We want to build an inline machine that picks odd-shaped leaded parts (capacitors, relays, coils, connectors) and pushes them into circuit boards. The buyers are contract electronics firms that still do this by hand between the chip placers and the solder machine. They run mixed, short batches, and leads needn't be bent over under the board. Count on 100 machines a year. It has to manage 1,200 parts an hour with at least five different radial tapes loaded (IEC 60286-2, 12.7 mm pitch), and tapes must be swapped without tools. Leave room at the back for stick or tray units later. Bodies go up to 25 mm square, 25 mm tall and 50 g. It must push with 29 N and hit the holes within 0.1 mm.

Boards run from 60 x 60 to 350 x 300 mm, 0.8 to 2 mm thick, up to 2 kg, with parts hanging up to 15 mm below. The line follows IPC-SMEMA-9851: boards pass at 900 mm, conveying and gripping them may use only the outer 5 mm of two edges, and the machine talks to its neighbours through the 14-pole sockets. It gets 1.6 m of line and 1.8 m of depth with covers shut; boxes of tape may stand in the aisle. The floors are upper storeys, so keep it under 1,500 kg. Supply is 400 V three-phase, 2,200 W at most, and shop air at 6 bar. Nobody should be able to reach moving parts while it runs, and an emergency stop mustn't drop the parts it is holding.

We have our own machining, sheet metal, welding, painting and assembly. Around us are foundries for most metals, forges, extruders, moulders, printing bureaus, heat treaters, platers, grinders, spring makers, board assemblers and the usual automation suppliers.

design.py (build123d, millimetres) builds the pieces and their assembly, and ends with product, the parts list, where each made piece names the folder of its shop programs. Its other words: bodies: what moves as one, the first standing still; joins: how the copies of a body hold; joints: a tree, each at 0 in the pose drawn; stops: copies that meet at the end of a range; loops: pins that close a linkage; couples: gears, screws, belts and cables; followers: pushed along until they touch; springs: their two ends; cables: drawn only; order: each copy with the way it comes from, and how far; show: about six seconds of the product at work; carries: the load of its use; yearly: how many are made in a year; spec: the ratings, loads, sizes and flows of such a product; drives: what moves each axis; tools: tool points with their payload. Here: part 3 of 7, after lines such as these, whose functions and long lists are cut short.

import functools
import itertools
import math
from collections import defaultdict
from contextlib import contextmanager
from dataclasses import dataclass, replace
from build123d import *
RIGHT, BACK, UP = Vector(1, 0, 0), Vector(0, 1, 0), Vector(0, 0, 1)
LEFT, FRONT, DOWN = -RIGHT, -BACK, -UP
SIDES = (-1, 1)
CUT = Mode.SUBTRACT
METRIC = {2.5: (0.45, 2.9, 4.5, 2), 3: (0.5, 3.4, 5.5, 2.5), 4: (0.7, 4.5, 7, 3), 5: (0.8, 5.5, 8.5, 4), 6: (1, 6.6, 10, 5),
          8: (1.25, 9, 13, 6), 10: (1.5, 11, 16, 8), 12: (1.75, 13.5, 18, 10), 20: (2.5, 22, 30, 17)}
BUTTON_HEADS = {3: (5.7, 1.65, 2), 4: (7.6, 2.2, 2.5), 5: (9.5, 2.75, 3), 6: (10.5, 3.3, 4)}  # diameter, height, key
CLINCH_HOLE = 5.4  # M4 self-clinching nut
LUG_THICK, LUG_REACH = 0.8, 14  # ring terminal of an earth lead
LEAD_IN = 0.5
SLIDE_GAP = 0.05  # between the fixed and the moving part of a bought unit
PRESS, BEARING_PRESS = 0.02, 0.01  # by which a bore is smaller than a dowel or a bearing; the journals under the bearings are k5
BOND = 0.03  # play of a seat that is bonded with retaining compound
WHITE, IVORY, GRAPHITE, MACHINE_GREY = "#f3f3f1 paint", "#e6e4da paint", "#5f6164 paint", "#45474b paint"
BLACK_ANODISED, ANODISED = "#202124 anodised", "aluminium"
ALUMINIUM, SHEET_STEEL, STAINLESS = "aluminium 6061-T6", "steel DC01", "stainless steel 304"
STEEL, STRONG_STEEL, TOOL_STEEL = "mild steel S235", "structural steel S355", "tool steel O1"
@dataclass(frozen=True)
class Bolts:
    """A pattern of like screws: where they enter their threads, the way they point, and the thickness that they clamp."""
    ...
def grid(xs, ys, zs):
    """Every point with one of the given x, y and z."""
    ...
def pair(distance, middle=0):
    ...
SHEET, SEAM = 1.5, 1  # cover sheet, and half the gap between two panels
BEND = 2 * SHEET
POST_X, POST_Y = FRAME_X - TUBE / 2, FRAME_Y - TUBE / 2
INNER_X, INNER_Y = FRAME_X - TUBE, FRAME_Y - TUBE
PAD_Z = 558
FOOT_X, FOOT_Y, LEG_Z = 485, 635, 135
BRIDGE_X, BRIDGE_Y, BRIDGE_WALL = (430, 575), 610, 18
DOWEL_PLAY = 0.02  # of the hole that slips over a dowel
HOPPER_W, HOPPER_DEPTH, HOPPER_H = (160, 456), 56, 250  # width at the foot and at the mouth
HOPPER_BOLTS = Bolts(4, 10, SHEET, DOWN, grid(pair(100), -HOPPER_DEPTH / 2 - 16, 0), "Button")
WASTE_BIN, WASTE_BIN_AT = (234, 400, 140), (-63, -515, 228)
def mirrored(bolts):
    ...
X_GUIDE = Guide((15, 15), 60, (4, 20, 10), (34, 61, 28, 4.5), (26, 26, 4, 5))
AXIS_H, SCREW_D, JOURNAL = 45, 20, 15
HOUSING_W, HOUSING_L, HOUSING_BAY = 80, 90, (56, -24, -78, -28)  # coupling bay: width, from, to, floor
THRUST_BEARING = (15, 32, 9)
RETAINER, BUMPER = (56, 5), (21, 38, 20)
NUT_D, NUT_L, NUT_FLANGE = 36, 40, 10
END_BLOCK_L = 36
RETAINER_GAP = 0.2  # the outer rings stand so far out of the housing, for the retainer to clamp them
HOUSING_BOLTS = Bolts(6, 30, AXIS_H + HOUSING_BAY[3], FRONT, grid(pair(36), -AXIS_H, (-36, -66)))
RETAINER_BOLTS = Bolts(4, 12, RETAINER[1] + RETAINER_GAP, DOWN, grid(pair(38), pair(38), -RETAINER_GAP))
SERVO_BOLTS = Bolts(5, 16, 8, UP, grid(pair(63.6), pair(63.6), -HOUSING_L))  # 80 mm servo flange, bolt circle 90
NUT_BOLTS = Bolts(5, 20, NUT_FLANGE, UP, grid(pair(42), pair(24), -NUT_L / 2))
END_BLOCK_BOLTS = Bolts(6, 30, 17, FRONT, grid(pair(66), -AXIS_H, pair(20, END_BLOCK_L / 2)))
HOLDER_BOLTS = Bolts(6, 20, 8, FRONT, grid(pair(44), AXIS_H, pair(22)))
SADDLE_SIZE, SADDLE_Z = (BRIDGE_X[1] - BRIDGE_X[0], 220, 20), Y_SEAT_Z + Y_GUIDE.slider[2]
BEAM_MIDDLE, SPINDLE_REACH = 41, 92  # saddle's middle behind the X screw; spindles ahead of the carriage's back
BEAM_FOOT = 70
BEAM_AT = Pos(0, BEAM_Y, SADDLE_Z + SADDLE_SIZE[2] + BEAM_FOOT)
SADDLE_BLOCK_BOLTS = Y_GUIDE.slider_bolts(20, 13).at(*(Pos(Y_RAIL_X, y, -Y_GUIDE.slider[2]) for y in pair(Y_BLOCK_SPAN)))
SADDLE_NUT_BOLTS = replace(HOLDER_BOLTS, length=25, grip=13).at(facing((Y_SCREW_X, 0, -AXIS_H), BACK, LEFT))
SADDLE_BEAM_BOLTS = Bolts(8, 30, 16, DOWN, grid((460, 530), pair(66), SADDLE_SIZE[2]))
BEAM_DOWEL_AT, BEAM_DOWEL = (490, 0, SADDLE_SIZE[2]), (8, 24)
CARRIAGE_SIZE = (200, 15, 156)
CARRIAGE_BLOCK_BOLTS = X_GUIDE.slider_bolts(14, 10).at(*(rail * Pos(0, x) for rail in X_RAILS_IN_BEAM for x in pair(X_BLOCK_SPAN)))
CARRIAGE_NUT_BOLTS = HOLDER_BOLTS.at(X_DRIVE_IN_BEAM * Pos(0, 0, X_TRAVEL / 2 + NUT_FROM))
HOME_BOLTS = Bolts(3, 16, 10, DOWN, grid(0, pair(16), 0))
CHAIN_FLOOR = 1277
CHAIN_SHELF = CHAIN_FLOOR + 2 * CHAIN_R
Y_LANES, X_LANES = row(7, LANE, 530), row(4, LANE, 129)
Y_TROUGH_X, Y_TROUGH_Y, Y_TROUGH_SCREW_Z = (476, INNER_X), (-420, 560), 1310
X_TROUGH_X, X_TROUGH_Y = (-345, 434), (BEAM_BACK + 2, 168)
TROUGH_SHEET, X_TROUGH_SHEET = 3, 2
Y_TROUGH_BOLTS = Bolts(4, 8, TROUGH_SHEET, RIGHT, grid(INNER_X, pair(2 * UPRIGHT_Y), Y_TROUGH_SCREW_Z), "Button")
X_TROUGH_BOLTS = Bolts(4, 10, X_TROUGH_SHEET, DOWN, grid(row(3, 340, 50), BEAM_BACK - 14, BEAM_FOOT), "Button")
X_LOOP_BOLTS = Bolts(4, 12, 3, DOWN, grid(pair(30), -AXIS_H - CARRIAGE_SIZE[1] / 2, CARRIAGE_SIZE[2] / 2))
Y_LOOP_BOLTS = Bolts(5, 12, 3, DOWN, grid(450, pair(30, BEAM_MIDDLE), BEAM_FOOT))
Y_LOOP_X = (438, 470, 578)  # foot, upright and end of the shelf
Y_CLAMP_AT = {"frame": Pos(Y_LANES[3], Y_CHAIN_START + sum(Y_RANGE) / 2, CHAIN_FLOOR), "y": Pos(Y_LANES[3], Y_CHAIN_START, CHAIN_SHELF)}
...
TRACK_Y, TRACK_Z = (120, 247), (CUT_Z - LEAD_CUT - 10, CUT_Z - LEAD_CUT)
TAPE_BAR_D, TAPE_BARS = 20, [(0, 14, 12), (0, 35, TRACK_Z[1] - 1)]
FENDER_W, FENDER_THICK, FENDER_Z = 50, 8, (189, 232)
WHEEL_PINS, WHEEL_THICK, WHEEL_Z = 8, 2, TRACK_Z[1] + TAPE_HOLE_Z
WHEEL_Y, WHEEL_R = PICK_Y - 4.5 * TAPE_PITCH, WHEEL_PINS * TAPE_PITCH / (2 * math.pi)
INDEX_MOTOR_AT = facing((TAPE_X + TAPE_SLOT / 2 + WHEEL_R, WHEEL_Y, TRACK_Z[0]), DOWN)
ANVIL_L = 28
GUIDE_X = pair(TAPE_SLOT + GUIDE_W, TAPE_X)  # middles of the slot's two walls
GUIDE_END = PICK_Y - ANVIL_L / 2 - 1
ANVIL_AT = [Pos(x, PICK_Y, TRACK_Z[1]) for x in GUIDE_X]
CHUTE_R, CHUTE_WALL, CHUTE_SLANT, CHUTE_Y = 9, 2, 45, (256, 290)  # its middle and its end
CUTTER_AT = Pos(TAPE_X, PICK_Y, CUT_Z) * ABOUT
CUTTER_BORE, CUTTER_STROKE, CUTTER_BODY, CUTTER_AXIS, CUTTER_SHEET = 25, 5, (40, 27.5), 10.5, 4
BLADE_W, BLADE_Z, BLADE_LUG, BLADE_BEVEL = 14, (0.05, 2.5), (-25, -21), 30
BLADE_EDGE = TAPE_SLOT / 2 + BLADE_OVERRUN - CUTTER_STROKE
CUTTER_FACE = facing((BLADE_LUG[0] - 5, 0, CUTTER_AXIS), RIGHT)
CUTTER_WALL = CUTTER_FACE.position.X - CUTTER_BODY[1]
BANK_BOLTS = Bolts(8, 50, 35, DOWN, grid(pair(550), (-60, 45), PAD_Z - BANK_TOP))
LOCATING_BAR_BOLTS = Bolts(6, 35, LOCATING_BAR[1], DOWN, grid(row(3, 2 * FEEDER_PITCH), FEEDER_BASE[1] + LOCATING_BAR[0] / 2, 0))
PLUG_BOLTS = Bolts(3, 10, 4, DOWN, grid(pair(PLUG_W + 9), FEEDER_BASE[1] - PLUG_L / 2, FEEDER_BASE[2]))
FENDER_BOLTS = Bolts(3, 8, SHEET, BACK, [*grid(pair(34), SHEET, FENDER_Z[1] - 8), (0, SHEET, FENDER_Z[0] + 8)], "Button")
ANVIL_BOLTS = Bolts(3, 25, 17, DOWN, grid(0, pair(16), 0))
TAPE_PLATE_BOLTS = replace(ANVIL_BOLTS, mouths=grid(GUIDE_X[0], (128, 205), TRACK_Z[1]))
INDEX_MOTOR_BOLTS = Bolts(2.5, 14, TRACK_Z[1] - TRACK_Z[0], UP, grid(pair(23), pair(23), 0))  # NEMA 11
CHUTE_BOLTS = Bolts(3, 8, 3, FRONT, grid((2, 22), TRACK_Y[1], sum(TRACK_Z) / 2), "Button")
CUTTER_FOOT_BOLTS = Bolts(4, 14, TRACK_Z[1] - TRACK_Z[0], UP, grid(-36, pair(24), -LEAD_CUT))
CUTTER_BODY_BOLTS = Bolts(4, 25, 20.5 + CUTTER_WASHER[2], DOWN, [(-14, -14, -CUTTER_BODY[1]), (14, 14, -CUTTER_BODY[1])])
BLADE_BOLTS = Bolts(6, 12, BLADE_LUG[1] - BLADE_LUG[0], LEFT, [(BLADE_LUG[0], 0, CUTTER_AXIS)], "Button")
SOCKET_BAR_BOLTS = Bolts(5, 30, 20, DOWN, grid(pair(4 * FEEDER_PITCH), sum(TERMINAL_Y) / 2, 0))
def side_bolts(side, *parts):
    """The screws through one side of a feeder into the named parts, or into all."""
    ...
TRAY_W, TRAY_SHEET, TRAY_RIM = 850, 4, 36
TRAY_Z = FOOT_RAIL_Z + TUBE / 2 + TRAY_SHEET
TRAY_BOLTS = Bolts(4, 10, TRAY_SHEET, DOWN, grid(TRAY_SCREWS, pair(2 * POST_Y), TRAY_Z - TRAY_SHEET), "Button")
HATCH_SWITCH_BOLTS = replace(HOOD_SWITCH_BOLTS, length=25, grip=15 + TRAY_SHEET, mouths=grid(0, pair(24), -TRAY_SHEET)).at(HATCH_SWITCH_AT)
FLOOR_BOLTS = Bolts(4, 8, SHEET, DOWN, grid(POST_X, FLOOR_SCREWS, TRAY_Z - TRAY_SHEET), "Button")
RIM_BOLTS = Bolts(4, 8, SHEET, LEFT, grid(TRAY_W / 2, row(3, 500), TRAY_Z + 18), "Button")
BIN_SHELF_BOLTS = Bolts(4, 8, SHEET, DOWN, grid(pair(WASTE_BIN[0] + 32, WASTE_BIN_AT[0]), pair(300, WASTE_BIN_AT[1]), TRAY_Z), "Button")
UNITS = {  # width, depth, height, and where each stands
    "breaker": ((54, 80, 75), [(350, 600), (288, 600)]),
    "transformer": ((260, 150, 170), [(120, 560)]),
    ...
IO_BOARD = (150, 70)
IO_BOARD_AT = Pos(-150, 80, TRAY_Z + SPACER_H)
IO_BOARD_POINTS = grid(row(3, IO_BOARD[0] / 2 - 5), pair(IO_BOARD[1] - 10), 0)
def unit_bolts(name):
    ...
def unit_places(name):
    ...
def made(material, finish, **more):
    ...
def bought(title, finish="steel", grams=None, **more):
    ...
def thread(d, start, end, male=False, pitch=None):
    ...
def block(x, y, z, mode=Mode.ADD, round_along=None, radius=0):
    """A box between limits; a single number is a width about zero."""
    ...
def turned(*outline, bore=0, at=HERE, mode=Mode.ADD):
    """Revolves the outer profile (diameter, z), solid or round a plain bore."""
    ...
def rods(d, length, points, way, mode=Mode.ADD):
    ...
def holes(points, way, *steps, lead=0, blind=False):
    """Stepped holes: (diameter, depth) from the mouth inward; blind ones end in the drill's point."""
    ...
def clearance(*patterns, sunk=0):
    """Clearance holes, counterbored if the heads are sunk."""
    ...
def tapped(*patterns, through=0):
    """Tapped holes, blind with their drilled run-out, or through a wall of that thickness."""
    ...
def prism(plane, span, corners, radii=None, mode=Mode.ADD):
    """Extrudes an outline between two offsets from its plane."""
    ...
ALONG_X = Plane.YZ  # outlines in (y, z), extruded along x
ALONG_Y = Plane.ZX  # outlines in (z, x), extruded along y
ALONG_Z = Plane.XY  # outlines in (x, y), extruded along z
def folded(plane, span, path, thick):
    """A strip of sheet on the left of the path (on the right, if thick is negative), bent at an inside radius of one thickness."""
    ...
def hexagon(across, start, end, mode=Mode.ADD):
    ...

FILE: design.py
# ---------------------------------------------------------------- ball screw drives and gantry plates
@made(ALUMINIUM, ANODISED)
def make_motor_housing():
    bore, outside, width = THRUST_BEARING
    bay, start, end, floor = HOUSING_BAY
    with BuildPart() as housing:
        block(HOUSING_W, (-AXIS_H, HOUSING_W / 2), (-HOUSING_L, -RETAINER_GAP))
        block(bay, (floor, HOUSING_W / 2), (start, end), CUT, Axis.Y, 11)
        holes([(0, 0, -RETAINER_GAP)], DOWN, (outside, 2 * width - RETAINER_GAP), (27, -start), lead=LEAD_IN)
        holes([(0, 0, -HOUSING_L)], UP, (70, 3.5), (44, HOUSING_L + end + 8), lead=LEAD_IN)
        clearance(HOUSING_BOLTS)
        tapped(RETAINER_BOLTS, SERVO_BOLTS)
    return housing.part


@made(STEEL, "blackened steel")
def make_retainer():
    with BuildPart() as plate:
        block(RETAINER[0], RETAINER[0], (0, RETAINER[1]), round_along=Axis.Z, radius=6)
        holes([(0, 0, 0)], UP, (27, RETAINER[1]))
        clearance(RETAINER_BOLTS)
    return plate.part


@made(ALUMINIUM, ANODISED)
def make_end_block():
    foot, half = END_BLOCK_BOLTS.grip - AXIS_H, HOUSING_W / 2
    with BuildPart() as piece:
        prism(ALONG_Z, (0, END_BLOCK_L), [(-half, -AXIS_H), (half, -AXIS_H), (half, foot), (22, foot, 4.5), (22, 22, 8), (-22, 22, 8), (-22, foot, 4.5), (-half, foot)])
        holes([(0, 0, 0)], UP, (THRUST_BEARING[1], END_BLOCK_L), lead=LEAD_IN)
        clearance(END_BLOCK_BOLTS)
    return piece.part


@made(ALUMINIUM, ANODISED)
def make_nut_holder():
    with BuildPart() as holder:
        prism(ALONG_Z, NUT_L, [(-31, -26, 8), (31, -26, 8), (31, AXIS_H), (-31, AXIS_H)])
        holes([(0, 0, -NUT_L / 2)], UP, (NUT_D + 0.1, NUT_L), lead=LEAD_IN)
        tapped(NUT_BOLTS, HOLDER_BOLTS)
    return holder.part


@made(ALUMINIUM, ANODISED)
def make_saddle():
    _, length, thick = SADDLE_SIZE
    with BuildPart() as saddle:
        block(BRIDGE_X, length, (0, thick), round_along=Axis.Z, radius=8)
        for bolts in (SADDLE_BLOCK_BOLTS, SADDLE_NUT_BOLTS):
            clearance(bolts, sunk=thick - bolts.grip)
        tapped(SADDLE_BEAM_BOLTS, through=thick)
        holes([BEAM_DOWEL_AT], DOWN, (BEAM_DOWEL[0], thick), lead=LEAD_IN)
    return saddle.part


@made(ALUMINIUM, BLACK_ANODISED)
def make_carriage():
    width, thick, high = CARRIAGE_SIZE
    with BuildPart() as carriage:
        block(width, (-AXIS_H - thick, -AXIS_H), high, round_along=Axis.Y, radius=6)
        for bolts in (CARRIAGE_BLOCK_BOLTS, CARRIAGE_NUT_BOLTS):
            clearance(bolts, sunk=thick - bolts.grip)
        tapped(HEAD_BOLTS.at(HEAD_AT).within(BEAM_AT), through=thick)
        tapped(X_LOOP_BOLTS)
        holes([(BEAM_AT.inverse() * HEAD_AT * Pos(p)).position for p in HEAD_DOWELS], BACK, (HEAD_DOWEL[0], thick), lead=LEAD_IN)
    return carriage.part


@made(SHEET_STEEL, IVORY)
def make_y_trough():
    under, (inner, outer) = CHAIN_FLOOR - TROUGH_SHEET, Y_TROUGH_X
    with BuildPart() as trough:
        folded(ALONG_Y, Y_TROUGH_Y, [(under + 16, inner), (under, inner), (under, outer), (Y_TROUGH_SCREW_Z + 12, outer)], -TROUGH_SHEET)
        clearance(Y_TROUGH_BOLTS)
        tapped(clamp_bolts(Y_LANES).at(Y_CLAMP_AT["frame"]), through=TROUGH_SHEET)
    return trough.part


@made(SHEET_STEEL, IVORY)
def make_x_trough():
    """Hangs behind the beam."""
    under, (near, far) = CHAIN_FLOOR - BEAM_AT.position.Z - X_TROUGH_SHEET, X_TROUGH_Y
    with BuildPart() as trough:
        folded(ALONG_X, X_TROUGH_X, [(near - 26, BEAM_FOOT), (near, BEAM_FOOT), (near, under), (far, under), (far, under + 16)], X_TROUGH_SHEET)
        clearance(X_TROUGH_BOLTS)
        tapped(clamp_bolts(X_LANES).at(X_CLAMP_AT["y"]).within(BEAM_AT), through=X_TROUGH_SHEET)
    return trough.part


@made(SHEET_STEEL, IVORY)
def make_y_loop_bracket():
    """Carries the moving end of the Y chain from the beam over the trough."""
    shelf, (foot, upright, end) = CHAIN_SHELF - BEAM_AT.position.Z - 3, Y_LOOP_X
    with BuildPart() as bracket:
        folded(ALONG_Y, (16, 78), [(BEAM_FOOT, foot), (BEAM_FOOT, upright), (shelf, upright), (shelf, end)], -3)
        clearance(Y_LOOP_BOLTS)
        tapped(clamp_bolts(Y_LANES).at(Y_CLAMP_AT["y"]).within(BEAM_AT), through=3)
    return bracket.part


@made(SHEET_STEEL, IVORY)
def make_x_loop_bracket():
    """Carries the moving end of the X chain from the carriage over the beam."""
    foot, shelf = CARRIAGE_SIZE[2] / 2, CHAIN_SHELF - BEAM_AT.position.Z - 3
    with BuildPart() as bracket:
        folded(ALONG_X, 50, [(-AXIS_H - CARRIAGE_SIZE[1], foot), (-32, foot), (-32, shelf), (X_TROUGH_Y[1], shelf)], 3)
        clearance(X_LOOP_BOLTS)
        tapped(clamp_bolts(X_LANES).at(X_CLAMP_AT["x"]).within(BEAM_AT), through=3)
    return bracket.part


# ---------------------------------------------------------------- head
@made(ALUMINIUM, BLACK_ANODISED)
def make_head_plate():
    half, thick, split = PLATE_W / 2, PLATE_Y[1] - PLATE_Y[0], LIFT_X - ARM_W / 2 + 2
    low, high = RAIL_TOP - Z_RAIL, RAIL_TOP - LIFT_RAIL
    with BuildPart() as plate:
        block(PLATE_W, PLATE_Y, PLATE_Z)
        prism(ALONG_Y, (PLATE_Y[0] - LEDGE, PLATE_Y[0]),  # the ledge ends the down strokes
              [(PLATE_Z[0], -half), (high, -half), (high, -split), (low, -split, 10.5), (low, split, 10.5), (high, split), (high, half), (PLATE_Z[0], half)])
        block((-PLATE_W, SENSOR_X), (PLATE_Y[0] - LEDGE, PLATE_Y[1]), (0, SENSOR_PLATE_Z[1] + 11), CUT, Axis.Y, 10.5)  # seat of the sensor plate
        tapped(*(MINI_GUIDE.rail_bolts(length).at(place) for place, length in Z_RAILS), STRIP_BOLTS, BAR_BOLTS, through=thick)
        tapped(DECK_BOLTS, SENSOR_PLATE_BOLTS, *HEAD_COVER_BOLTS)
        clearance(HEAD_BOLTS)
        holes(HEAD_DOWELS, FRONT, (HEAD_DOWEL[0] + DOWEL_PLAY, thick), lead=LEAD_IN)
        holes(DECK_DOWELS, DOWN, (DECK_DOWEL[0], 11), lead=0.3, blind=True)
    return plate.part


@made(STEEL, "blackened steel")
def make_stop_strip():
    with BuildPart() as strip:
        block(Z_BUFFER[0] + 4, STRIP_Y, (STRIP_Z, STRIP_Z + 12), round_along=Axis.Y, radius=1.5)
        clearance(STRIP_BOLTS)
    return strip.part


@made(STEEL, "blackened steel")
def make_sensor_plate():
    with BuildPart() as plate:
        block((SENSOR_X - SENSOR_SHEET, SENSOR_X), (HEIGHT_SENSOR_Y - HEIGHT_SENSOR[1] / 2, PLATE_Y[1] - 0.5), SENSOR_PLATE_Z, round_along=Axis.X, radius=3)
        clearance(SENSOR_PLATE_BOLTS, MARK_CAMERA_BOLTS, HEIGHT_SENSOR_BOLTS)
    return plate.part


def nut_arm(tip):
    block(ARM_W, (tip, SLIDE_Y), ARM_Z)
    holes([(0, Z_SCREW_Y, ARM_Z[1])], DOWN, (16.1, ARM_Z[1] - ARM_Z[0]), lead=LEAD_IN)
    tapped(SMALL_NUT_BOLTS)


@made(ALUMINIUM, ANODISED)
def make_z_bracket():
    """The bearings are pressed on the spindle; they slip into their seats, and are bonded there."""
    outside, width = SPINDLE_BEARING[1] + BOND, SPINDLE_BEARING[2]
    with BuildPart() as bracket:
        block(ARM_W, (SLIDE_Y - SLIDE_BACK, SLIDE_Y), (ARM_Z[0], SLIDE_TOP))
        nut_arm(ARM_TIP)
        holes([(0, -SPINDLE_REACH, ARM_Z[1])], DOWN, (outside, width), (SPINDLE_SEAL[1], ARM_Z[1] - ARM_Z[0]), lead=0.3)
        holes([(0, -SPINDLE_REACH, ARM_Z[0])], UP, (outside, width), lead=0.3)
        holes([(0, ARM_TIP, AIR_PORT_Z)], BACK, (5, 5), (4.2, -ARM_TIP - SPINDLE_REACH - 4))
        tapped(Bolts(3, 6, 0, DOWN, [(*SPRING_AT, ARM_Z[1])]))
        clearance(SLIDE_BOLTS)
    return bracket.part


def hanger(width):
    block(width, (SLIDE_Y - SLIDE_BACK, SLIDE_Y), (LASER_Z[1], SLIDE_TOP))
    clearance(SLIDE_BOLTS)
    tapped(LASER_BOLTS)


@made(ALUMINIUM, ANODISED)
def make_lift_bracket():
    with BuildPart() as bracket:
        hanger(ARM_W)
        nut_arm(LIFT_TIP)
    return bracket.part


@made(ALUMINIUM, ANODISED)
def make_laser_hanger():
    with BuildPart() as piece:
        hanger(25)
    return piece.part


@made(ALUMINIUM, BLACK_ANODISED)
def make_bearing_bar():
    """The bearings are pressed on their screws; they slip into their seats, and are bonded there."""
    outside, width = Z_BEARING[1] + BOND, Z_BEARING[2]
    axes = [(x, Z_SCREW_Y) for x in (*SPINDLE_X, LIFT_X)]
    with BuildPart() as bar:
        block((-90, LIFT_X + 16), (BAR_Y, PLATE_Y[0]), BAR_Z)
        holes([(*p, BAR_Z[1]) for p in axes], DOWN, (outside, width), (13, BAR_Z[1] - BAR_Z[0]), lead=0.3)
        holes([(*p, BAR_Z[0]) for p in axes], UP, (outside, width), lead=0.3)
        clearance(BAR_BOLTS)
    return bar.part

@made(ALUMINIUM, BLACK_ANODISED)
def make_motor_deck():
    thick = DECK_TOP - PLATE_Z[1]
    with BuildPart() as deck:
        block(PLATE_W - 4, (DECK_FRONT, PLATE_Y[1] - 0.5), (PLATE_Z[1], DECK_TOP), round_along=Axis.Z, radius=4)
        holes([place.position for place in Z_MOTOR_AT + TURN_MOTOR_AT], DOWN, (20, thick), lead=LEAD_IN)
        holes([*grid(pair(2 * LIFT_X), GALLERY_Y, DECK_TOP), (*MARK_CAMERA_AT, DECK_TOP)], DOWN, (24, thick), lead=LEAD_IN)  # cable ways
        holes(DECK_DOWELS, UP, (DECK_DOWEL[0] + DOWEL_PLAY, thick), lead=0.3)
        clearance(*(MINI_SERVO_BOLTS.at(place) for place in Z_MOTOR_AT + TURN_MOTOR_AT))
        clearance(DECK_BOLTS, sunk=thick - DECK_BOLTS.grip)
        tapped(MANIFOLD_BOLTS, AMPLIFIER_BOLTS, spacer_studs(SPACER_POINTS, HEAD_BOARD_AT), through=thick)
        holes([(x + SPRING_AT[0], SPRING_AT[1], DECK_TOP) for x in SPINDLE_X], DOWN, (3, thick))
    return deck.part


@made("stainless steel 303", "steel", threads=[thread(8, (0, 0, ARM_Z[1] + 1), (0, 0, SPINDLE_Z[1]), True, 0.75)])
def make_spindle():
    """Hollow, so that vacuum passes from its cross hole down to the tool."""
    low, top = SPINDLE_Z
    with BuildPart() as spindle:
        turned((9.4, low), (10, low + 0.3), (10, ARM_Z[0]), (8, ARM_Z[0]), (8, top - 0.5), (7, top), bore=SPINDLE_BORE)
        holes([(0, 0, top)], DOWN, (5, 10), (4.2, 13), blind=True)
        holes([(0, -4, AIR_PORT_Z)], BACK, (2, 8))
    return spindle.part


@made("stainless steel 303", "blackened steel")
def make_tool_holder():
    low, top = HOLDER_Z
    with BuildPart() as holder:
        turned((HOLDER_D - 1, low), (HOLDER_D, low + 0.5), (HOLDER_D, top - 2), (HOLDER_D - 4, top))
        holes([(0, 0, top)], DOWN, (10 + BOND, top - SPINDLE_Z[0]), lead=0.3)
        holes([(0, 0, low)], UP, (SHANK_D, top - low), lead=0.3)
        holes([(0, -HOLDER_D / 2, LATCH_Z)], BACK, (3, HOLDER_D))
        holes([KEY_PIN_AT], UP, (KEY_PIN[0] - PRESS, KEY_PIN[1] - 1), (KEY_PIN[0] - 0.2, KEY_PIN[1] + 1), lead=0.2, blind=True)
    return holder.part


def stem():
    """What every tool has above its shoulder: the grooved stem that the holder's balls latch."""
    d, low, root = TOOL_STEM, HOLDER_Z[0], TOOL_STEM - 0.8
    edge = LATCH_Z + math.sqrt(LATCH_SINK * (LATCH_BALL - LATCH_SINK))
    return [(d, low), (d, edge - LATCH_BALL), (root, edge - LATCH_BALL), (root, edge), (d, edge), (d, low + 10.4), (d - 1.2, low + 11)]


def nozzle(tip, *passage):
    """The passage's steps count from the top of the stem."""
    (under, over), top = NOZZLE_FLANGE_Z, stem()[-1][1]
    turned(*tip, (NOZZLE_D, under), (NOZZLE_FLANGE, under), (NOZZLE_FLANGE, over), (NOZZLE_D, over), (NOZZLE_D, HOLDER_Z[0]), *stem())
    holes([(0, 0, top)], DOWN, *passage)


@made("stainless steel 303", "blackened steel")
def make_nozzle():
    """Its cup lifts 2.6 N at 80 kPa."""
    with BuildPart() as piece:
        nozzle([(NOZZLE_D, 0)], (NOZZLE_BORE, 39))
        holes([(0, 0, 0)], UP, (6.5, 6))
    return piece.part


@made("stainless steel 303", "blackened steel")
def make_fine_nozzle():
    """For chips down to the 0603 size."""
    with BuildPart() as piece:
        nozzle([(1.2, 0), (1.2, 1), (NOZZLE_D, 4.4)], (NOZZLE_BORE, 36), (0.6, 39))
    return piece.part


@made("stainless steel 303", "blackened steel")
def make_pad_nozzle():
    """Carries a rubber cup, which lifts 7 N at 80 kPa; for the heaviest parts."""
    d, low = CUP_STUB
    with BuildPart() as piece:
        nozzle([(d - 0.6, low), (d, low + 0.3), (d, CUP_H), (NOZZLE_D, CUP_H)], (NOZZLE_BORE, 25), (2.4, 39 - low))
    return piece.part


@made("stainless steel 303", "blackened steel")
def make_chuck_shank():
    low, top = CHUCK_Z[1], HOLDER_Z[0]
    with BuildPart() as piece:
        turned((4.4, low - 2.8), (5 - BOND, low - 2.5), (5 - BOND, low), (15, low), (15, top), *stem(), bore=2.4)
        holes([KEY_PIN_AT], DOWN, (KEY_PIN[0] + 0.1, top - low))
    return piece.part


@made("brass C360", "brass")
def make_chuck_body():
    jaw = -JAW_GAP / 2
    with BuildPart() as body:
        block(CHUCK_X, CHUCK_W, CHUCK_Z)
        block((jaw - 4, jaw), JAW_W, (0, CHUCK_Z[0]))
        holes([(CHUCK_X[1], 0, CHUCK_AXIS)], LEFT, (CHUCK_BORE, CHUCK_X[1] - CHUCK_FLOOR), lead=LEAD_IN)
        holes([(0, 0, CHUCK_Z[1])], DOWN, (5, 3), (2.2, CHUCK_Z[1] - CHUCK_AXIS - 4), lead=0.3)
        holes([CHUCK_PIN_AT], BACK, (2 - PRESS, CHUCK_W), lead=0.2)
    return body.part


@made("stainless steel 303", "steel")
def make_chuck_piston():
    """Along z from its face. The stop pin lies in the first groove, whose cross hole lets the vacuum into the spring's pocket; the lip seal lies in the second."""
    root, (near, far) = CHUCK_SEAL[0], pair(CHUCK_SEAL[1] + 0.2, CHUCK_SEAL_Z + CHUCK_SEAL[1] / 2)
    d, length, (waist, start, end) = CHUCK_BORE - 0.04, PISTON_X[1] - PISTON_X[0], PISTON_GROOVE
    with BuildPart() as piston:
        turned((d - 0.6, 0), (d, 0.3), (d, start), (waist, start), (waist, end), (d, end), (d, near), (root, near), (root, far), (d, far), (d, length))
        holes([(0, 0, 0)], UP, PISTON_POCKET)
        holes([(0, -waist / 2, (start + end) / 2)], BACK, (2, waist))
        tapped(Bolts(3, 6, 3, DOWN, [(0, 0, length)]))
    return piston.part


def chuck_jaw(gap):
    """Its arm slides under the body, which keeps it from turning."""
    face, back, under, top = gap - JAW_GAP / 2, PISTON_X[1], CHUCK_Z[0] - 0.1, CHUCK_AXIS + 4.5
    with BuildPart() as jaw:
        prism(ALONG_Y, JAW_W, [(0, face), (0, face + 3), (3, face + 3, 1.5), (3, back + 3), (top, back + 3), (top, back), (under, back, 1.3), (under, face)])
        clearance(JAW_BOLTS)
    return jaw.part


@made("aluminium 7075-T6", BLACK_ANODISED)
def make_chuck_jaw():
    """For bodies 6 to 10 thick; larger ones are taken by a nozzle."""
    return chuck_jaw(JAW_GAP)


@made("aluminium 7075-T6", BLACK_ANODISED)
def make_narrow_jaw():
    """For bodies 2 to 6 thick."""
    return chuck_jaw(NARROW_GAP)


@made("spring steel", "steel")
def make_chuck_spring():
    d, wire, _, fitted = CHUCK_SPRING
    return ring(d - 2 * wire, d, fitted)


@made("spring steel", "steel")
def make_lift_spring():
    return ring(SPRING_D - 2 * SPRING_WIRE, SPRING_D, SPRING_LENGTH)


@made(ALUMINIUM, ANODISED)
def make_spline_sleeve():
    """The spline nut guides its foot; its neck is clamped in the motor's flexible coupling."""
    (low, top), (neck, end) = SLEEVE_Z, SLEEVE_NECK
    with BuildPart() as sleeve:
        turned((SLEEVE_D - 1, low), (SLEEVE_D, low + 0.5), (SLEEVE_D, top - 0.5), (SLEEVE_D - 1, top), (neck, top), (neck, end - 0.3), (neck - 0.6, end))
        holes([(0, 0, low)], UP, (SPLINE_NUT[0] + BOND, SPLINE_NUT[1]), (9, end - low), lead=LEAD_IN)
    return sleeve.part


@made(ALUMINIUM, ANODISED)
def make_manifold():
    """A gallery feeds four valves; each valve's outlet leaves through the underside."""
    with BuildPart() as manifold:
        block(MANIFOLD_W, MANIFOLD_Y, MANIFOLD_Z)
        for side in SIDES:
            holes([(side * MANIFOLD_W / 2, GALLERY_Y, GALLERY_Z)], RIGHT * -side, (10, 10), (8.5, MANIFOLD_W / 2))
        holes(grid(SPINDLE_X, GALLERY_Y, MANIFOLD_Z[0]), UP, (5, 6), (4.2, 12), blind=True)
        holes(grid(SPINDLE_X, MANIFOLD_Y[0], (268, GALLERY_Z)), BACK, (2.2, 7))
        tapped(VALVE_BOLTS.at(*(Pos(x) for x in SPINDLE_X)))
        clearance(MANIFOLD_BOLTS)
    return manifold.part


@made("aluminium 5052-H32", WHITE)
def make_head_cover():
    half = PLATE_W / 2
    with BuildPart() as cover:
        folded(ALONG_Z, COVER_Z, [(-half, PLATE_Y[1] - 1), (-half, COVER_Y), (half, COVER_Y), (half, PLATE_Y[1] - 1)], -SHEET)
        clearance(*HEAD_COVER_BOLTS)
    return cover.part


def bare_board(size, points):
    with BuildPart() as board:
        block(*size, (0, BOARD_THICK))
        holes(points, UP, (3.2, BOARD_THICK))
    return board.part


@made("FR4", "#1d6b3c plastic")
def make_head_board():
    return bare_board(HEAD_BOARD, SPACER_POINTS)


# ---------------------------------------------------------------- conveyor, about the board's edge and the top of the belt
def conveyor_rail(*more):
    with BuildPart() as rail:
        block(CONVEYOR_L, (-RAIL_W, RAIL_FACE), RAIL_Z)
        tapped(LEDGE_BOLTS, EDGE_GUIDE_BOLTS, CAP_BOLTS, IDLER_BOLTS, BELT_BRACKET_BOLTS, POST_RAIL_BOLTS.at(Pos(-STAND_X), Pos(STAND_X)), *more)
        tapped(*(spacer_studs([(0, 0, 0)], guide, CLAMP_SPACER) for guide in CLAMP_GUIDES))
    return rail.part


@made(ALUMINIUM, BLACK_ANODISED)
def make_fixed_rail():
    return conveyor_rail(STOPPER_BRACKET_BOLTS, BOARD_SENSOR_BOLTS.at(*(Pos(x) for x in BOARD_SENSOR_X)), CHANGER_BOLTS.at(Pos(CHANGER_X)), BIN_STUDS.at(Pos(BIN_X)))


@made(ALUMINIUM, BLACK_ANODISED)
def make_moving_rail():
    return conveyor_rail(NUT_ARM_BOLTS)


@made(ALUMINIUM, BLACK_ANODISED)
def make_belt_ledge():
    with BuildPart() as ledge:
        block(2 * END_IDLER_X - IDLER_D - 8, (RAIL_FACE, RAIL_FACE + BELT_LEDGE[0]), (-BELT - BELT_LEDGE[1], -BELT))
        clearance(LEDGE_BOLTS)
    return ledge.part


@made(STAINLESS, "stainless steel")
def make_edge_guide():
    """Guides the board's edge just over the belt, and is flared at both ends."""
    half, (length, flare) = CONVEYOR_L / 2, GUIDE_FLARE
    with BuildPart() as guide:
        prism(ALONG_Z, (RAIL_Z[1], CAP_Z), [(-half, -RAIL_W), (half, -RAIL_W), (half, -flare), (half - length, 0), (length - half, 0), (-half, -flare)])
        clearance(EDGE_GUIDE_BOLTS, CAP_BOLTS)
    return guide.part


@made(STAINLESS, "stainless steel")
def make_clamp_plate():
    """Overhangs the board's edge at the work place; its ends are turned up to let a warped board in."""
    half, (length, flare) = CAP_L / 2, CAP_FLARE
    with BuildPart() as plate:
        folded(ALONG_Y, CAP_Y, [(CAP_Z + flare, -half), (CAP_Z, length - half), (CAP_Z, half - length), (CAP_Z + flare, half)], -CAP)
        clearance(CAP_BOLTS)
    return plate.part


@made(STAINLESS, "stainless steel")
def make_clamp_bar():
    """Hangs in four slots beside the belt, until the table lifts it by its legs."""
    half, (low, top) = CLAMP_BAR_L / 2, CLAMP_BAR_Z
    with BuildPart() as bar:
        prism(ALONG_Y, CLAMP_BAR_Y, [(low, -half), (low, half), (top - 2, half), (top, half - 8), (top, 8 - half), (top - 2, -half)])
        for side in SIDES:
            block([side * x for x in CLAMP_LEG_X], CLAMP_BAR_Y, (top - PIN_H, low))
        for x, _, z in (guide.position for guide in CLAMP_GUIDES):
            block(pair(SLOT_W, x), CLAMP_BAR_Y, (z - CLAMP_SLOT - 2, z + 2), CUT, Axis.Y, 2)
    return bar.part


@made(ALUMINIUM, ANODISED)
def make_idler():
    """The belt runs between the rail's face and the flange."""
    outside, (high, thick), face = IDLER_BEARING[1], BELT_FLANGE, BELT_Y[1] + 0.2 - RAIL_FACE - SHIM
    top = face + thick
    with BuildPart() as idler:
        turned((IDLER_D - 0.4, -0.6), (IDLER_D, -0.4), (IDLER_D, face), (IDLER_D + 2 * high, face), (IDLER_D + 2 * high, top))
        holes([(0, 0, top)], DOWN, (outside - BEARING_PRESS, top), (9.5, top + 0.6), lead=0.3)
    return idler.part


@made(ALUMINIUM, ANODISED)
def make_belt_pulley():
    flange, face, top = PULLEY_D + 2 * BELT_FLANGE[0], BELT_Y[1] + 0.15 - PULLEY_Y, PULLEY_SCREW_Z + 3.5
    with BuildPart() as pulley:
        turned((PULLEY_D - 1, 0), (PULLEY_D, 0.5), (PULLEY_D, face), (flange, face), (flange, face + 0.9), (16, face + 0.9), (16, top - 0.5), (15, top))
        holes([(0, 0, top)], DOWN, (MINI_SHAFT_D, top), lead=0.3)
        holes([(8, 0, PULLEY_SCREW_Z)], LEFT, (3, 7))
    return pulley.part


@made(STEEL, "blackened steel")
def make_belt_motor_bracket():
    x, z = BELT_MOTOR
    with BuildPart() as bracket:
        folded(ALONG_X, pair(76, x), [(-32, RAIL_Z[0]), (BELT_BRACKET_Y, RAIL_Z[0]), (BELT_BRACKET_Y, z - 28)], -3)
        with BuildSketch(Plane.XZ.offset(-BELT_BRACKET_Y)):  # the motor is drawn down in these slots to tension the belt
            with Locations((x, z)):
                SlotCenterToCenter(2 * BELT_TAKE_UP, 22.5, rotation=90)
            with Locations([(p.X, p.Z) for p in BELT_MOTOR_BOLTS.at(BELT_MOTOR_AT).mouths]):
                SlotCenterToCenter(2 * BELT_TAKE_UP, METRIC[3][1], rotation=90)
        extrude(amount=3, mode=CUT)
        clearance(BELT_BRACKET_BOLTS)
        tapped(NIP_GUARD_BOLTS, through=3)
    return bracket.part


@made("PA12", "#e2b100 plastic")
def make_nip_guard():
    """Covers the drive pulley; the belt leaves through two slots in its top."""
    (x, z), top, back = BELT_MOTOR, SNUB_Z - IDLER_D / 2 - 2, BELT_BRACKET_Y
    with BuildPart() as guard:
        block(pair(52, x), (back, back + 25), (z - 28, top), round_along=Axis.Y, radius=3)
        block(pair(76, x), (back, back + NIP_GUARD_BOLTS.grip), pair(14, z), round_along=Axis.Y, radius=3)
        block(pair(48, x), (back, back + 23), (z - 26, top - 2), CUT, Axis.Y, 1)
        for slot in pair(40, x):
            block(pair(6, slot), (back, BELT_Y[1] + 2), (top - 2, top), CUT)
        clearance(NIP_GUARD_BOLTS)
    return guard.part


@made(ALUMINIUM, BLACK_ANODISED)
def make_rail_post():
    foot = SLIDER_TOP - PASS_Z
    with BuildPart() as post:
        block(X_GUIDE.slider[0], pair(40, -POST_BEHIND), (foot, foot + POST_FOOT_BOLTS.grip))
        block(X_GUIDE.slider[0], pair(16, -POST_BEHIND), (foot, RAIL_Z[0]))
        block(X_GUIDE.slider[0], (-RAIL_W - POST_RAIL_BOLTS.grip, -RAIL_W), (foot, -12))
        clearance(POST_FOOT_BOLTS, POST_RAIL_BOLTS)
    return post.part


@made(ALUMINIUM, BLACK_ANODISED)
def make_post_riser():
    """Stands in for a guide block under the fixed rail, and stops the moving one at the least width."""
    with BuildPart() as riser:
        block(X_GUIDE.slider[0], (STAND_Y[0], WIDTH_RAIL_Y[0]), (STAND_TOP, SLIDER_TOP))
        clearance(replace(RISER_BOLTS, grip=X_GUIDE.slider[2]))
    return riser.part


@made(ALUMINIUM, BLACK_ANODISED)
def make_conveyor_stand():
    (front, rear), (toe, high) = STAND_Y, TOE
    with BuildPart() as stand:
        prism(ALONG_X, STAND_W, [(front - toe - 2, PAD_Z), (rear + toe + 2, PAD_Z), (rear + toe + 2, PAD_Z + high), (rear, PAD_Z + high, 10.5), (rear, STAND_TOP),
                                 (front, STAND_TOP), (front, PAD_Z + high, 10.5), (front - toe - 2, PAD_Z + high)])
        for y in pair(222, (front + rear) / 2):
            block(STAND_W, pair(190, y), (PAD_Z + 30, 708), CUT, Axis.X, 20)
        tapped(RISER_BOLTS, X_GUIDE.rail_bolts(WIDTH_RAIL).at(WIDTH_RAIL_AT), WIDTH_PLATE_BOLTS, WIDTH_END_BOLTS)
        clearance(STAND_BOLTS)
    return stand.part


@made(ALUMINIUM, BLACK_ANODISED)
def make_width_motor_plate():
    x, z = WIDTH_SCREW
    with BuildPart() as plate:
        block((-STAND_W / 2, x + 32), (STAND_Y[1], STAND_Y[1] + WIDTH_PLATE), (z - 32, SLIDER_TOP - 6), round_along=Axis.Y, radius=4)
        holes([WIDTH_MOTOR_AT.position], FRONT, (38.1, WIDTH_PLATE), lead=LEAD_IN)
        tapped(STEPPER_BOLTS.at(WIDTH_MOTOR_AT), HOME_BOLTS.at(WIDTH_HOME_AT), through=WIDTH_PLATE)
        clearance(WIDTH_PLATE_BOLTS)
    return plate.part


@made(ALUMINIUM, BLACK_ANODISED)
def make_width_end_block():
    x, z = WIDTH_SCREW
    with BuildPart() as piece:
        block((STAND_W / 2, STAND_W / 2 + WIDTH_END_BOLTS.grip), WIDTH_END_Y, pair(48, z))
        holes([(x, WIDTH_END_Y[1], z)], FRONT, (SPINDLE_BEARING[1], SPINDLE_BEARING[2] + 1), (13, WIDTH_END_Y[1] - WIDTH_END_Y[0]), lead=0.3)
        clearance(WIDTH_END_BOLTS)
    return piece.part


@made(ALUMINIUM, BLACK_ANODISED)
def make_width_nut_arm():
    thick = NUT_ARM_BOLTS.grip
    with BuildPart() as arm:
        block(pair(36, NUT_ARM_X), (-RAIL_W - thick, -RAIL_W), (WIDTH_NUT_AT.position.Z - 22, -10), round_along=Axis.Y, radius=4)
        holes([WIDTH_NUT_AT.position], BACK, (18.1, thick), lead=LEAD_IN)
        clearance(NUT_ARM_BOLTS, LEAD_NUT_BOLTS.at(WIDTH_NUT_AT))
    return arm.part


@made(ALUMINIUM, ANODISED)
def make_table_platform():
    thick = PLATFORM_Z[1] - PLATFORM_Z[0]
    with BuildPart() as platform:
        block(*PLATFORM_SIZE, PLATFORM_Z, round_along=Axis.Z, radius=12)
        holes([(0, 0, PLATFORM_Z[1])], DOWN, (38.1, thick), lead=LEAD_IN)
        holes(grid(pair(2 * GUIDE_POST_X), 0, PLATFORM_Z[1]), DOWN, (BUSHING[0] + 0.02, thick), lead=LEAD_IN)
        tapped(STEPPER_BOLTS.at(TABLE_MOTOR_AT), BUSHING_BOLTS.at(Pos(-GUIDE_POST_X), Pos(GUIDE_POST_X)), through=thick)
        tapped(spacer_studs(HOME_BOLTS.mouths, TABLE_HOME_AT, SENSOR_SPACER), through=thick)
        clearance(PILLAR_BOLTS)
    return platform.part


@made(STEEL, "zinc steel")
def make_pillar():
    return ring(15, 25, PLATFORM_Z[0] - PAD_Z)


@made("steel C45", "steel")
def make_guide_post():
    with BuildPart() as post:
        turned((GUIDE_POST_D - 2, GUIDE_POST_FOOT), (GUIDE_POST_D - 0.02, GUIDE_POST_FOOT + 1), (GUIDE_POST_D - 0.02, BUSHING_TOP), (28, BUSHING_TOP), (28, TABLE_Z[0] - 0.5), (27, TABLE_Z[0]))
        tapped(POST_TOP_BOLTS, POST_END_BOLTS)
    return post.part


@made(STEEL, "nickel")
def make_support_table():
    thick = TABLE_Z[1] - TABLE_Z[0]
    with BuildPart() as table:
        block(*TABLE_SIZE, TABLE_Z, round_along=Axis.Z, radius=4)
        holes([(0, 0, TABLE_Z[0])], UP, (18.4, thick))
        clearance(LEAD_NUT_BOLTS.at(TABLE_NUT_AT), POST_TOP_BOLTS.at(Pos(-GUIDE_POST_X), Pos(GUIDE_POST_X)))
    return table.part


@made(ALUMINIUM, ANODISED)
def make_support_pin():
    with BuildPart() as pin:
        turned((19, 0), (20, 0.5), (20, 8), (14, 12), (14, 40), (9, PIN_H - 8), (3, PIN_H))
        holes([(0, 0, 0)], UP, (MAGNET[0] + 0.1, MAGNET[1]), lead=0.3)
    return pin.part


@made(STEEL, "blackened steel")
def make_stopper_bracket():
    x, y = STOPPER_AT
    with BuildPart() as bracket:
        block(pair(34, x), (-RAIL_W, y + 12), (RAIL_Z[0] - 4, RAIL_Z[0]), round_along=Axis.Z, radius=3)
        holes([(x, y, RAIL_Z[0])], DOWN, (8.5, 4))
        clearance(STOPPER_BRACKET_BOLTS, STOPPER_BOLTS)
    return bracket.part


@made("stainless steel 303", "steel")
def make_stop_pin():
    foot = RAIL_Z[0] + 7  # on the shoulder of the cylinder's rod
    with BuildPart() as pin:
        turned((7.4, foot), (8, foot + 0.3), (8, -UNDER_BOARD - 0.5), (7, -UNDER_BOARD))
        tapped(Bolts(4, 6, 0, UP, [(0, 0, foot)]))
    return pin.part


@made(ALUMINIUM, BLACK_ANODISED)
def make_nozzle_changer():
    face = POCKET_Y - 22
    with BuildPart() as changer:
        block(150, (face, -RAIL_W), (-36, -4))
        block(150, (face, -RAIL_W - 8), (-36, CHANGER_TOP))
        holes(grid(POCKET_X, POCKET_Y, CHANGER_TOP), DOWN, (NOZZLE_FLANGE + 0.4, POCKET_DEPTH), (CUP_D + 1, 30), blind=True)
        tapped(PIN_CYLINDER_BOLTS.at(SHUTTER_CYLINDER_AT), Bolts(3, 5, 0, DOWN, SHUTTER_SCREWS))
        clearance(CHANGER_BOLTS, sunk=-RAIL_W - face - CHANGER_BOLTS.grip)
    return changer.part


@made(STAINLESS, "steel")
def make_shutter():
    """Slid over the tools' flanges, it holds them while the spindle pulls away."""
    tab, top = SHUTTER_CYLINDER_AT.position.X + 3, CHANGER_TOP + 0.1
    with BuildPart() as shutter:
        folded(ALONG_Y, (POCKET_Y - 21, POCKET_Y + 14), [(top + 11, tab), (top, tab), (top, POCKET_X[-1] + 14)], -1)
        holes(grid(POCKET_X, POCKET_Y, top), UP, (17, 1))
        holes([(tab, POCKET_Y, CHANGER_TOP + 5)], RIGHT, (3.4, 1))
        for x, y, _ in SHUTTER_SCREWS:
            block((x - SHUTTER_STROKE - 3, x + 3), pair(SLOT_W, y), (top, top + 1), CUT, Axis.Z, 2)
    return shutter.part


@made("PA12", "black plastic")
def make_reject_bin():
    """Hangs on two studs, and lifts off them to be emptied."""
    wall, back = BIN_WALL, (-RAIL_W - BIN_WALL, -RAIL_W)
    with BuildPart() as bin_:
        block(80, (-RAIL_W - 58, -RAIL_W), (-100, -2), round_along=Axis.Z, radius=4)
        block(110, back, (BIN_STUDS.mouths[0][2] - BIN_HOOK, -2))
        block(80 - 2 * wall, (-RAIL_W - 58 + wall, -RAIL_W - wall), (wall - 100, -2), CUT, Axis.Z, 2)
        for x, _, z in BIN_STUDS.mouths:
            block(pair(BIN_STUD + 0.6, x), back, (-40, z + BIN_STUD / 2), CUT, Axis.Y, BIN_STUD / 2)
    return bin_.part


@made(STEEL, "black paint")
def make_camera_stand():
    width, _, wall, length = CAMERA_STAND
    with BuildPart() as stand:
        block(width, length, (PAD_Z, CAMERA_Z[0]), round_along=Axis.Y, radius=1.5 * wall)
        block(width - 2 * wall, length, (PAD_Z + wall, CAMERA_Z[0] - wall), CUT, Axis.Y, wall / 2)
        clearance(CAMERA_FOOT_BOLTS, CAMERA_BOLTS)
    return stand.part


# ---------------------------------------------------------------- feeders, about the foot of their front face
@made(ALUMINIUM, BLACK_ANODISED)
def make_feeder_bank():
    (length, deep), (width, depth) = TAPE_REBATE, GROOVE
    with BuildPart() as bank:
        block(*BANK_SIZE, (PAD_Z - BANK_TOP, 0), round_along=Axis.Z, radius=3)
        with Locations(ROW_IN_BANK):
            block((-ROW_L / 2, BANK_SIZE[0]), (-length, length), (-deep, 0), CUT, Axis.Z, 10.5)
            for x in FEEDER_X:
                block(pair(width, x), (0, FEEDER_DOWELS[1][1] + width), (-depth, 0), CUT, Axis.Z, 4)
        tapped(LOCATING_BAR_BOLTS.at(ROW_IN_BANK), SOCKET_BAR_BOLTS.at(ROW_IN_BANK))
        clearance(BANK_BOLTS, sunk=BANK_TOP - PAD_Z - BANK_BOLTS.grip)
    return bank.part


@made("steel C45", "blackened steel")
def make_locating_bar():
    (deep, high), face = LOCATING_BAR, FEEDER_BASE[1]
    with BuildPart() as bar:
        block(ROW_L, (face, face + deep), (0, high))
        for (x, _, z), bore in zip(LATCH_PINS, LATCH_BORES):
            places = [middle + x for middle in FEEDER_X]
            holes(grid(places, face, z), BACK, (bore, deep), lead=LEAD_IN)
            holes(grid(places, face + FEEDER_BALL_Y, high), DOWN, (6, high - z - 2))
        clearance(LOCATING_BAR_BOLTS)
    return bar.part


def feeder_side(side, front):
    _, length, high = FEEDER_SIZE
    top, heel, arch = high - SHEET - 0.3, FEEDER_BASE[1] - 2, TERMINAL_H + 8
    prism(ALONG_X, (side * FEEDER_INSIDE / 2, side * FEEDER_SIZE[0] / 2),
          [(front, 0), (heel, 0), (heel, arch, 3), (length, arch, 2), (length, CUT_Z, 2), (NOSE_Y, CUT_Z, 3), (NOSE_Y, top), (front, top)])
    clearance(side_bolts(side))


@made(SHEET_STEEL, GRAPHITE)
def make_feeder_case():
    width, _, high = FEEDER_SIZE
    with BuildPart() as case:
        folded(ALONG_Z, (0, high - BEND), [(width / 2, 0), (-width / 2, 0), (-width / 2, 10)], -SHEET)
        folded(ALONG_X, (BEND - width / 2, width / 2), [(0, 0), (0, high), (NOSE_Y, high)], -SHEET)
        block(width, (2 * BEND, NOSE_Y), (high - SHEET, high))
        block(*LID_OPENING, (high - SHEET, high), CUT, Axis.Z, 4)
        feeder_side(-1, 2 * BEND)
        holes([KEYPAD_LEAD], BACK, (7, SHEET))
        clearance(FENDER_BOLTS)
    return case.part


@made(SHEET_STEEL, GRAPHITE)
def make_feeder_cover():
    with BuildPart() as cover:
        feeder_side(1, BEND)
    return cover.part


@made(ALUMINIUM, ANODISED)
def make_feeder_lid():
    """Lifts off for threading; two magnets hold it on the case."""
    under, (width, (front, rear)) = FEEDER_SIZE[2], LID_OPENING
    with BuildPart() as lid:
        block(LID_W, LID_Y, (under, under + LID), round_along=Axis.Z, radius=2)
        block(width - 0.6, (front + 0.3, rear - 0.3), (under - LID_SPIGOT, under), round_along=Axis.Z, radius=4)
        holes(LID_MAGNETS, UP, (MAGNET[0] + 0.1, MAGNET[1]), lead=0.3)
    return lid.part

@made(ALUMINIUM, ANODISED)
def make_feeder_base():
    front, rear, thick = FEEDER_BASE
    with BuildPart() as base:
        block(FEEDER_INSIDE, (front, rear), (0, thick))
        holes(FEEDER_DOWELS, UP, (FEEDER_DOWEL[0], thick), lead=LEAD_IN)
        holes(LATCH_PINS, FRONT, (LATCH_PIN[0] - PRESS, LATCH_PIN[1] + 2), lead=0.3, blind=True)
        tapped(PLUG_BOLTS, *(side_bolts(side, "base") for side in SIDES))
    return base.part


@made(ALUMINIUM, ANODISED)
def make_tape_bar():
    with BuildPart() as bar:
        rods(TAPE_BAR_D, FEEDER_INSIDE, [(-FEEDER_INSIDE / 2, 0, 0)], RIGHT)
        tapped(*(replace(side_bolts(side), mouths=[(side * FEEDER_INSIDE / 2, 0, 0)]) for side in SIDES))
    return bar.part


@made(ALUMINIUM, ANODISED)
def make_tape_fender():
    """Keeps the rising tape's parts off the case's front."""
    with BuildPart() as fender:
        block(FENDER_W, (SHEET, SHEET + FENDER_THICK), FENDER_Z, round_along=Axis.Y, radius=5)
        tapped(FENDER_BOLTS, through=FENDER_THICK)
    return fender.part


@made(ALUMINIUM, ANODISED)
def make_feeder_track():
    floor = TRACK_Z[1] - TRACK_Z[0]
    with BuildPart() as track:
        block(FEEDER_INSIDE, TRACK_Y, TRACK_Z)
        for span in ((TRACK_Y[0] + 1, WHEEL_Y - 22), (WHEEL_Y + 22, GUIDE_END)):
            block(pair(GUIDE_W, GUIDE_X[1]), span, (TRACK_Z[1], CUT_Z - 1), round_along=Axis.Z, radius=3)
        holes([INDEX_MOTOR_AT.position], UP, (22, floor), lead=LEAD_IN)
        clearance(INDEX_MOTOR_BOLTS.at(INDEX_MOTOR_AT), CUTTER_FOOT_BOLTS.at(CUTTER_AT))
        tapped(TAPE_PLATE_BOLTS, ANVIL_BOLTS.at(*ANVIL_AT), through=floor)
        tapped(CHUTE_BOLTS, *(side_bolts(side, "track") for side in SIDES))
    return track.part


@made(ALUMINIUM, ANODISED)
def make_tape_plate():
    """The slot's outer wall, with a recess for the wheel's pins."""
    face, top = TAPE_X - TAPE_SLOT / 2, CUT_Z - 1
    with BuildPart() as plate:
        block(pair(GUIDE_W, GUIDE_X[0]), (TRACK_Y[0], GUIDE_END), (TRACK_Z[1], top))
        block((face - 2.5, face + 1), pair(34, WHEEL_Y), pair(7, WHEEL_Z), CUT, Axis.X, 3.4)
        clearance(TAPE_PLATE_BOLTS, sunk=top - TRACK_Z[1] - TAPE_PLATE_BOLTS.grip)
    return plate.part


def anvil(stock):
    with BuildPart() as piece:
        block(GUIDE_W, ANVIL_L, (0, LEAD_CUT + stock), round_along=Axis.Z, radius=3)
        clearance(ANVIL_BOLTS, sunk=LEAD_CUT + stock - ANVIL_BOLTS.grip)
    return piece.part


@made(TOOL_STEEL, "steel")
def make_anvil():
    """Ground to one height in pairs: the blade slides on the first, and shears the leads on the second."""
    return anvil(0)


@made(STAINLESS, "steel")
def make_pin_wheel():
    """Its pins fill the tape's 4 mm holes; it is bonded on the motor's flat."""
    with BuildPart() as wheel:
        with BuildSketch():
            Circle(WHEEL_R)
            with PolarLocations(WHEEL_R, WHEEL_PINS):
                Polygon((-1, -1.6), (1, -1.6), (2.8, -0.8), (2.8, 0.8), (1, 1.6), (-1, 1.6), align=None)
            Circle(MINI_SHAFT_D / 2 + 0.05, mode=CUT)
            with Locations((SHAFT_FLAT + BOND, 0)):
                Rectangle(2, MINI_SHAFT_D, align=(Align.MIN, Align.CENTER))
        extrude(amount=WHEEL_THICK / 2, both=True)
    return wheel.part


@made("PA12", "black plastic")
def make_tape_chute():
    """A slanted half pipe: the spent tape wraps round inside it, and leaves straight down, over the hopper."""
    x, outer, legs = TAPE_X - TAPE_SLOT / 2 + CHUTE_R, CHUTE_R + CHUTE_WALL, 20
    slant = Plane((x, CHUTE_Y[0], WHEEL_Z), x_dir=RIGHT, z_dir=BACK.rotate(Axis.X, -CHUTE_SLANT))
    with BuildPart() as chute:
        for radius, mode in ((outer, Mode.ADD), (CHUTE_R, CUT)):
            prism(slant, (-20, 42), [(-radius, legs), (-radius, -radius, radius - 0.5), (radius, -radius, radius - 0.5), (radius, legs)], mode=mode)
        for beyond in ((NOSE_Y, TRACK_Y[1]), (CHUTE_Y[1], CHUTE_Y[1] + 20)):
            block(FEEDER_INSIDE, beyond, (0, FEEDER_SIZE[2]), CUT)
        block((x + CHUTE_R, CHUTE_BOLTS.mouths[1][0] + 6), (TRACK_Y[1], TRACK_Y[1] + CHUTE_BOLTS.grip), TRACK_Z)
        clearance(CHUTE_BOLTS)
    return chute.part


@made(STEEL, "blackened steel")
def make_cutter_bracket():
    with BuildPart() as bracket:
        folded(ALONG_Y, CUTTER_BODY[0], [(CUTTER_AXIS + CUTTER_BODY[0] / 2, CUTTER_WALL - CUTTER_SHEET), (-LEAD_CUT, CUTTER_WALL - CUTTER_SHEET), (-LEAD_CUT, -28)], -CUTTER_SHEET)
        tapped(CUTTER_FOOT_BOLTS, CUTTER_BODY_BOLTS.at(CUTTER_FACE), through=CUTTER_SHEET)
    return bracket.part


def lead_blade(land):
    """The edge is ground away from a land that the mill leaves."""
    (under, over), (back, face), top = BLADE_Z, BLADE_LUG, CUTTER_AXIS + 7
    heel = BLADE_EDGE - (over - under - land / 3) / math.tan(math.radians(BLADE_BEVEL))
    with BuildPart() as blade:
        prism(ALONG_Y, BLADE_W, [(under, back), (under, BLADE_EDGE), *[(under + land, BLADE_EDGE)] * (land > 0), (over, heel), (over, face, 2.1), (top, face), (top, back)])
        clearance(BLADE_BOLTS)
    return blade.part


@made(TOOL_STEEL, "steel")
def make_lead_blade():
    """Thin enough to pass under a part's body; the play of its screw lets it be set down on the anvils."""
    return lead_blade(0)


@made(SHEET_STEEL, GRAPHITE)
def make_hopper_half():
    """One long wall and one slanted end; two of them make the hopper."""
    (foot, mouth), face = (width / 2 for width in HOPPER_W), -HOPPER_DEPTH / 2
    edge = Vector(mouth - foot, 0, HOPPER_H)
    slant, inset = Plane((foot, 0, 0), x_dir=BACK.cross(edge), z_dir=edge), BEND * edge.length / HOPPER_H
    low = foot + BEND * edge.X / HOPPER_H
    with BuildPart() as half:
        prism(ALONG_Y, (face, face + SHEET), [(BEND, -low), (BEND, low - inset), (HOPPER_H, mouth - inset), (HOPPER_H, -mouth)])
        folded(slant, (6, edge.length - 10), [(-12, face), (0, face), (0, -face - SHEET - 0.3)], SHEET)
        folded(ALONG_X, 2 * foot - 24, [(face - 26, 0), (face + SHEET, 0), (face + SHEET, 12)], SHEET)
        clearance(HOPPER_BOLTS)
    return half.part


# ---------------------------------------------------------------- electrics
@made(STEEL, "zinc steel")
def make_electrics_tray():
    half, under = TRAY_W / 2, TRAY_Z - TRAY_SHEET
    with BuildPart() as tray:
        folded(ALONG_Y, 2 * (POST_Y + 12), [(under + TRAY_RIM, -half), (under, -half), (under, half), (under + TRAY_RIM, half)], -TRAY_SHEET)
        tapped(*(unit_bolts(name).at(*unit_places(name)) for name in UNITS), spacer_studs(IO_BOARD_POINTS, IO_BOARD_AT), through=TRAY_SHEET)
        tapped(BIN_SHELF_BOLTS, RIM_BOLTS, mirrored(RIM_BOLTS), through=TRAY_SHEET)
        clearance(TRAY_BOLTS, HATCH_SWITCH_BOLTS)
    return tray.part


@made(SHEET_STEEL, "zinc steel")
def make_floor_plate():
    """Closes the base between the tray and the frame; the cooling air comes in through its slots."""
    rim, under = TRAY_W / 2, TRAY_Z - TRAY_SHEET
    with BuildPart() as plate:
        block((rim + BEND, POST_X + 10), 2 * (INNER_Y - 2), (under, under + SHEET))
        folded(ALONG_Y, 2 * (FOOT_Y - 45), [(under + TRAY_RIM - 4, rim), (under, rim), (under, rim + 20)], -SHEET)
        for y in pair(2 * FOOT_Y):  # the bed's legs
            block((0, FOOT_X + 75), pair(62, y), (under, under + SHEET), CUT, Axis.Z, 12)
        with BuildSketch(Plane.XY.offset(under)):
            with Locations(((rim + INNER_X) / 2, -300)), GridLocations(0, 14, 1, 20):
                SlotOverall(110, 6)
        extrude(amount=SHEET, mode=CUT)
        clearance(FLOOR_BOLTS, RIM_BOLTS)
    return plate.part


@made(SHEET_STEEL, "zinc steel")
def make_bin_shelf():
    """Holds the waste bin level with the hatch, close under the bed."""
    (width, length, _), (x, y, top) = WASTE_BIN, WASTE_BIN_AT
    (left, right), under = pair(width, x), top - SHEET
    with BuildPart() as shelf:
        folded(ALONG_Y, pair(length - 20, y), [(TRAY_Z, left - 26), (TRAY_Z, left), (under, left), (under, right), (TRAY_Z, right), (TRAY_Z, right + 26)], -SHEET)
        clearance(BIN_SHELF_BOLTS)
    return shelf.part


@made("FR4", "#1d6b3c plastic")
def make_io_board():
    return bare_board(IO_BOARD, IO_BOARD_POINTS)


# ---------------------------------------------------------------- standard parts
@functools.cache
def make_screw(head, d, length):
    """ISO 4762 cap screw, or ISO 7380 button screw (plain or painted), under its head."""
    across, high, key = (METRIC[d][2], d, METRIC[d][3]) if head == "Cap" else BUTTON_HEADS[d]
    crown = [(across, high)] if head == "Cap" else [(across, 0.15 * high), (0.8 * across, 0.65 * high), (0.5 * across, high)]
    with BuildPart() as screw:
        turned((d, -length), (d, 0), (across, 0), *crown)
        hexagon(key, 0.45 * high, high, CUT)
    return screw.part


def nut(d, across, high):
    with BuildPart() as piece:
        hexagon(across, 0, high)
        rods(d, high, [(0, 0, 0)], UP, CUT)
    return piece.part


def ring(bore, outside, high):
    with BuildPart() as piece:
        turned((outside, 0), (outside, high), bore=bore)
    return piece.part


def bearing_ring(size, inner):
    """One ring of a ball bearing (bore, outside, width)."""
    bore, outside, width = size
    split = bore + 0.32 * (outside - bore)
    return ring(bore, split, width) if inner else ring(split + 2 * SLIDE_GAP, outside, width)


def dowel(d, length):
    with BuildPart() as pin:
        turned((0.8 * d, 0), (d, 0.1 * d), (d, length - 0.1 * d), (0.8 * d, length))
    return pin.part


@bought("CLINCH M4")
def make_clinch_nut():
    with BuildPart() as piece:
        turned((CLINCH_HOLE, -0.9), (CLINCH_HOLE, 0), (7.9, 0), (7.9, 2), bore=4)
    return piece.part


def insert_nut(d, across, hexagon_high, high):
    with BuildPart() as piece:
        add(nut(d, across, hexagon_high))
        turned((across - 0.5, hexagon_high), (across - 1.5, high), bore=d)
    return piece.part


@bought("ISO10511 M4")
def make_lock_nut_m4():
    return insert_nut(4, 7, 3.2, 5)


@bought("ISO7040 M5")
def make_lock_nut_m5():
    return insert_nut(5, 8, 4.7, 6.2)


@bought("toothed ring terminal M4", "tin", 1)
def make_earth_lug():
    with BuildPart() as lug:
        turned((9, 0), (9, LUG_THICK), bore=4.3)
        block((4, 7), 4, (0, LUG_THICK))
        block((6, LUG_REACH), 4, (0, 4))
    return lug.part


@bought("ISO4026 M3x4")
def make_set_screw():
    with BuildPart() as screw:
        turned((2.3, -4), (3, -3.6), (3, 0))
        hexagon(1.5, -1.5, 0, CUT)
    return screw.part
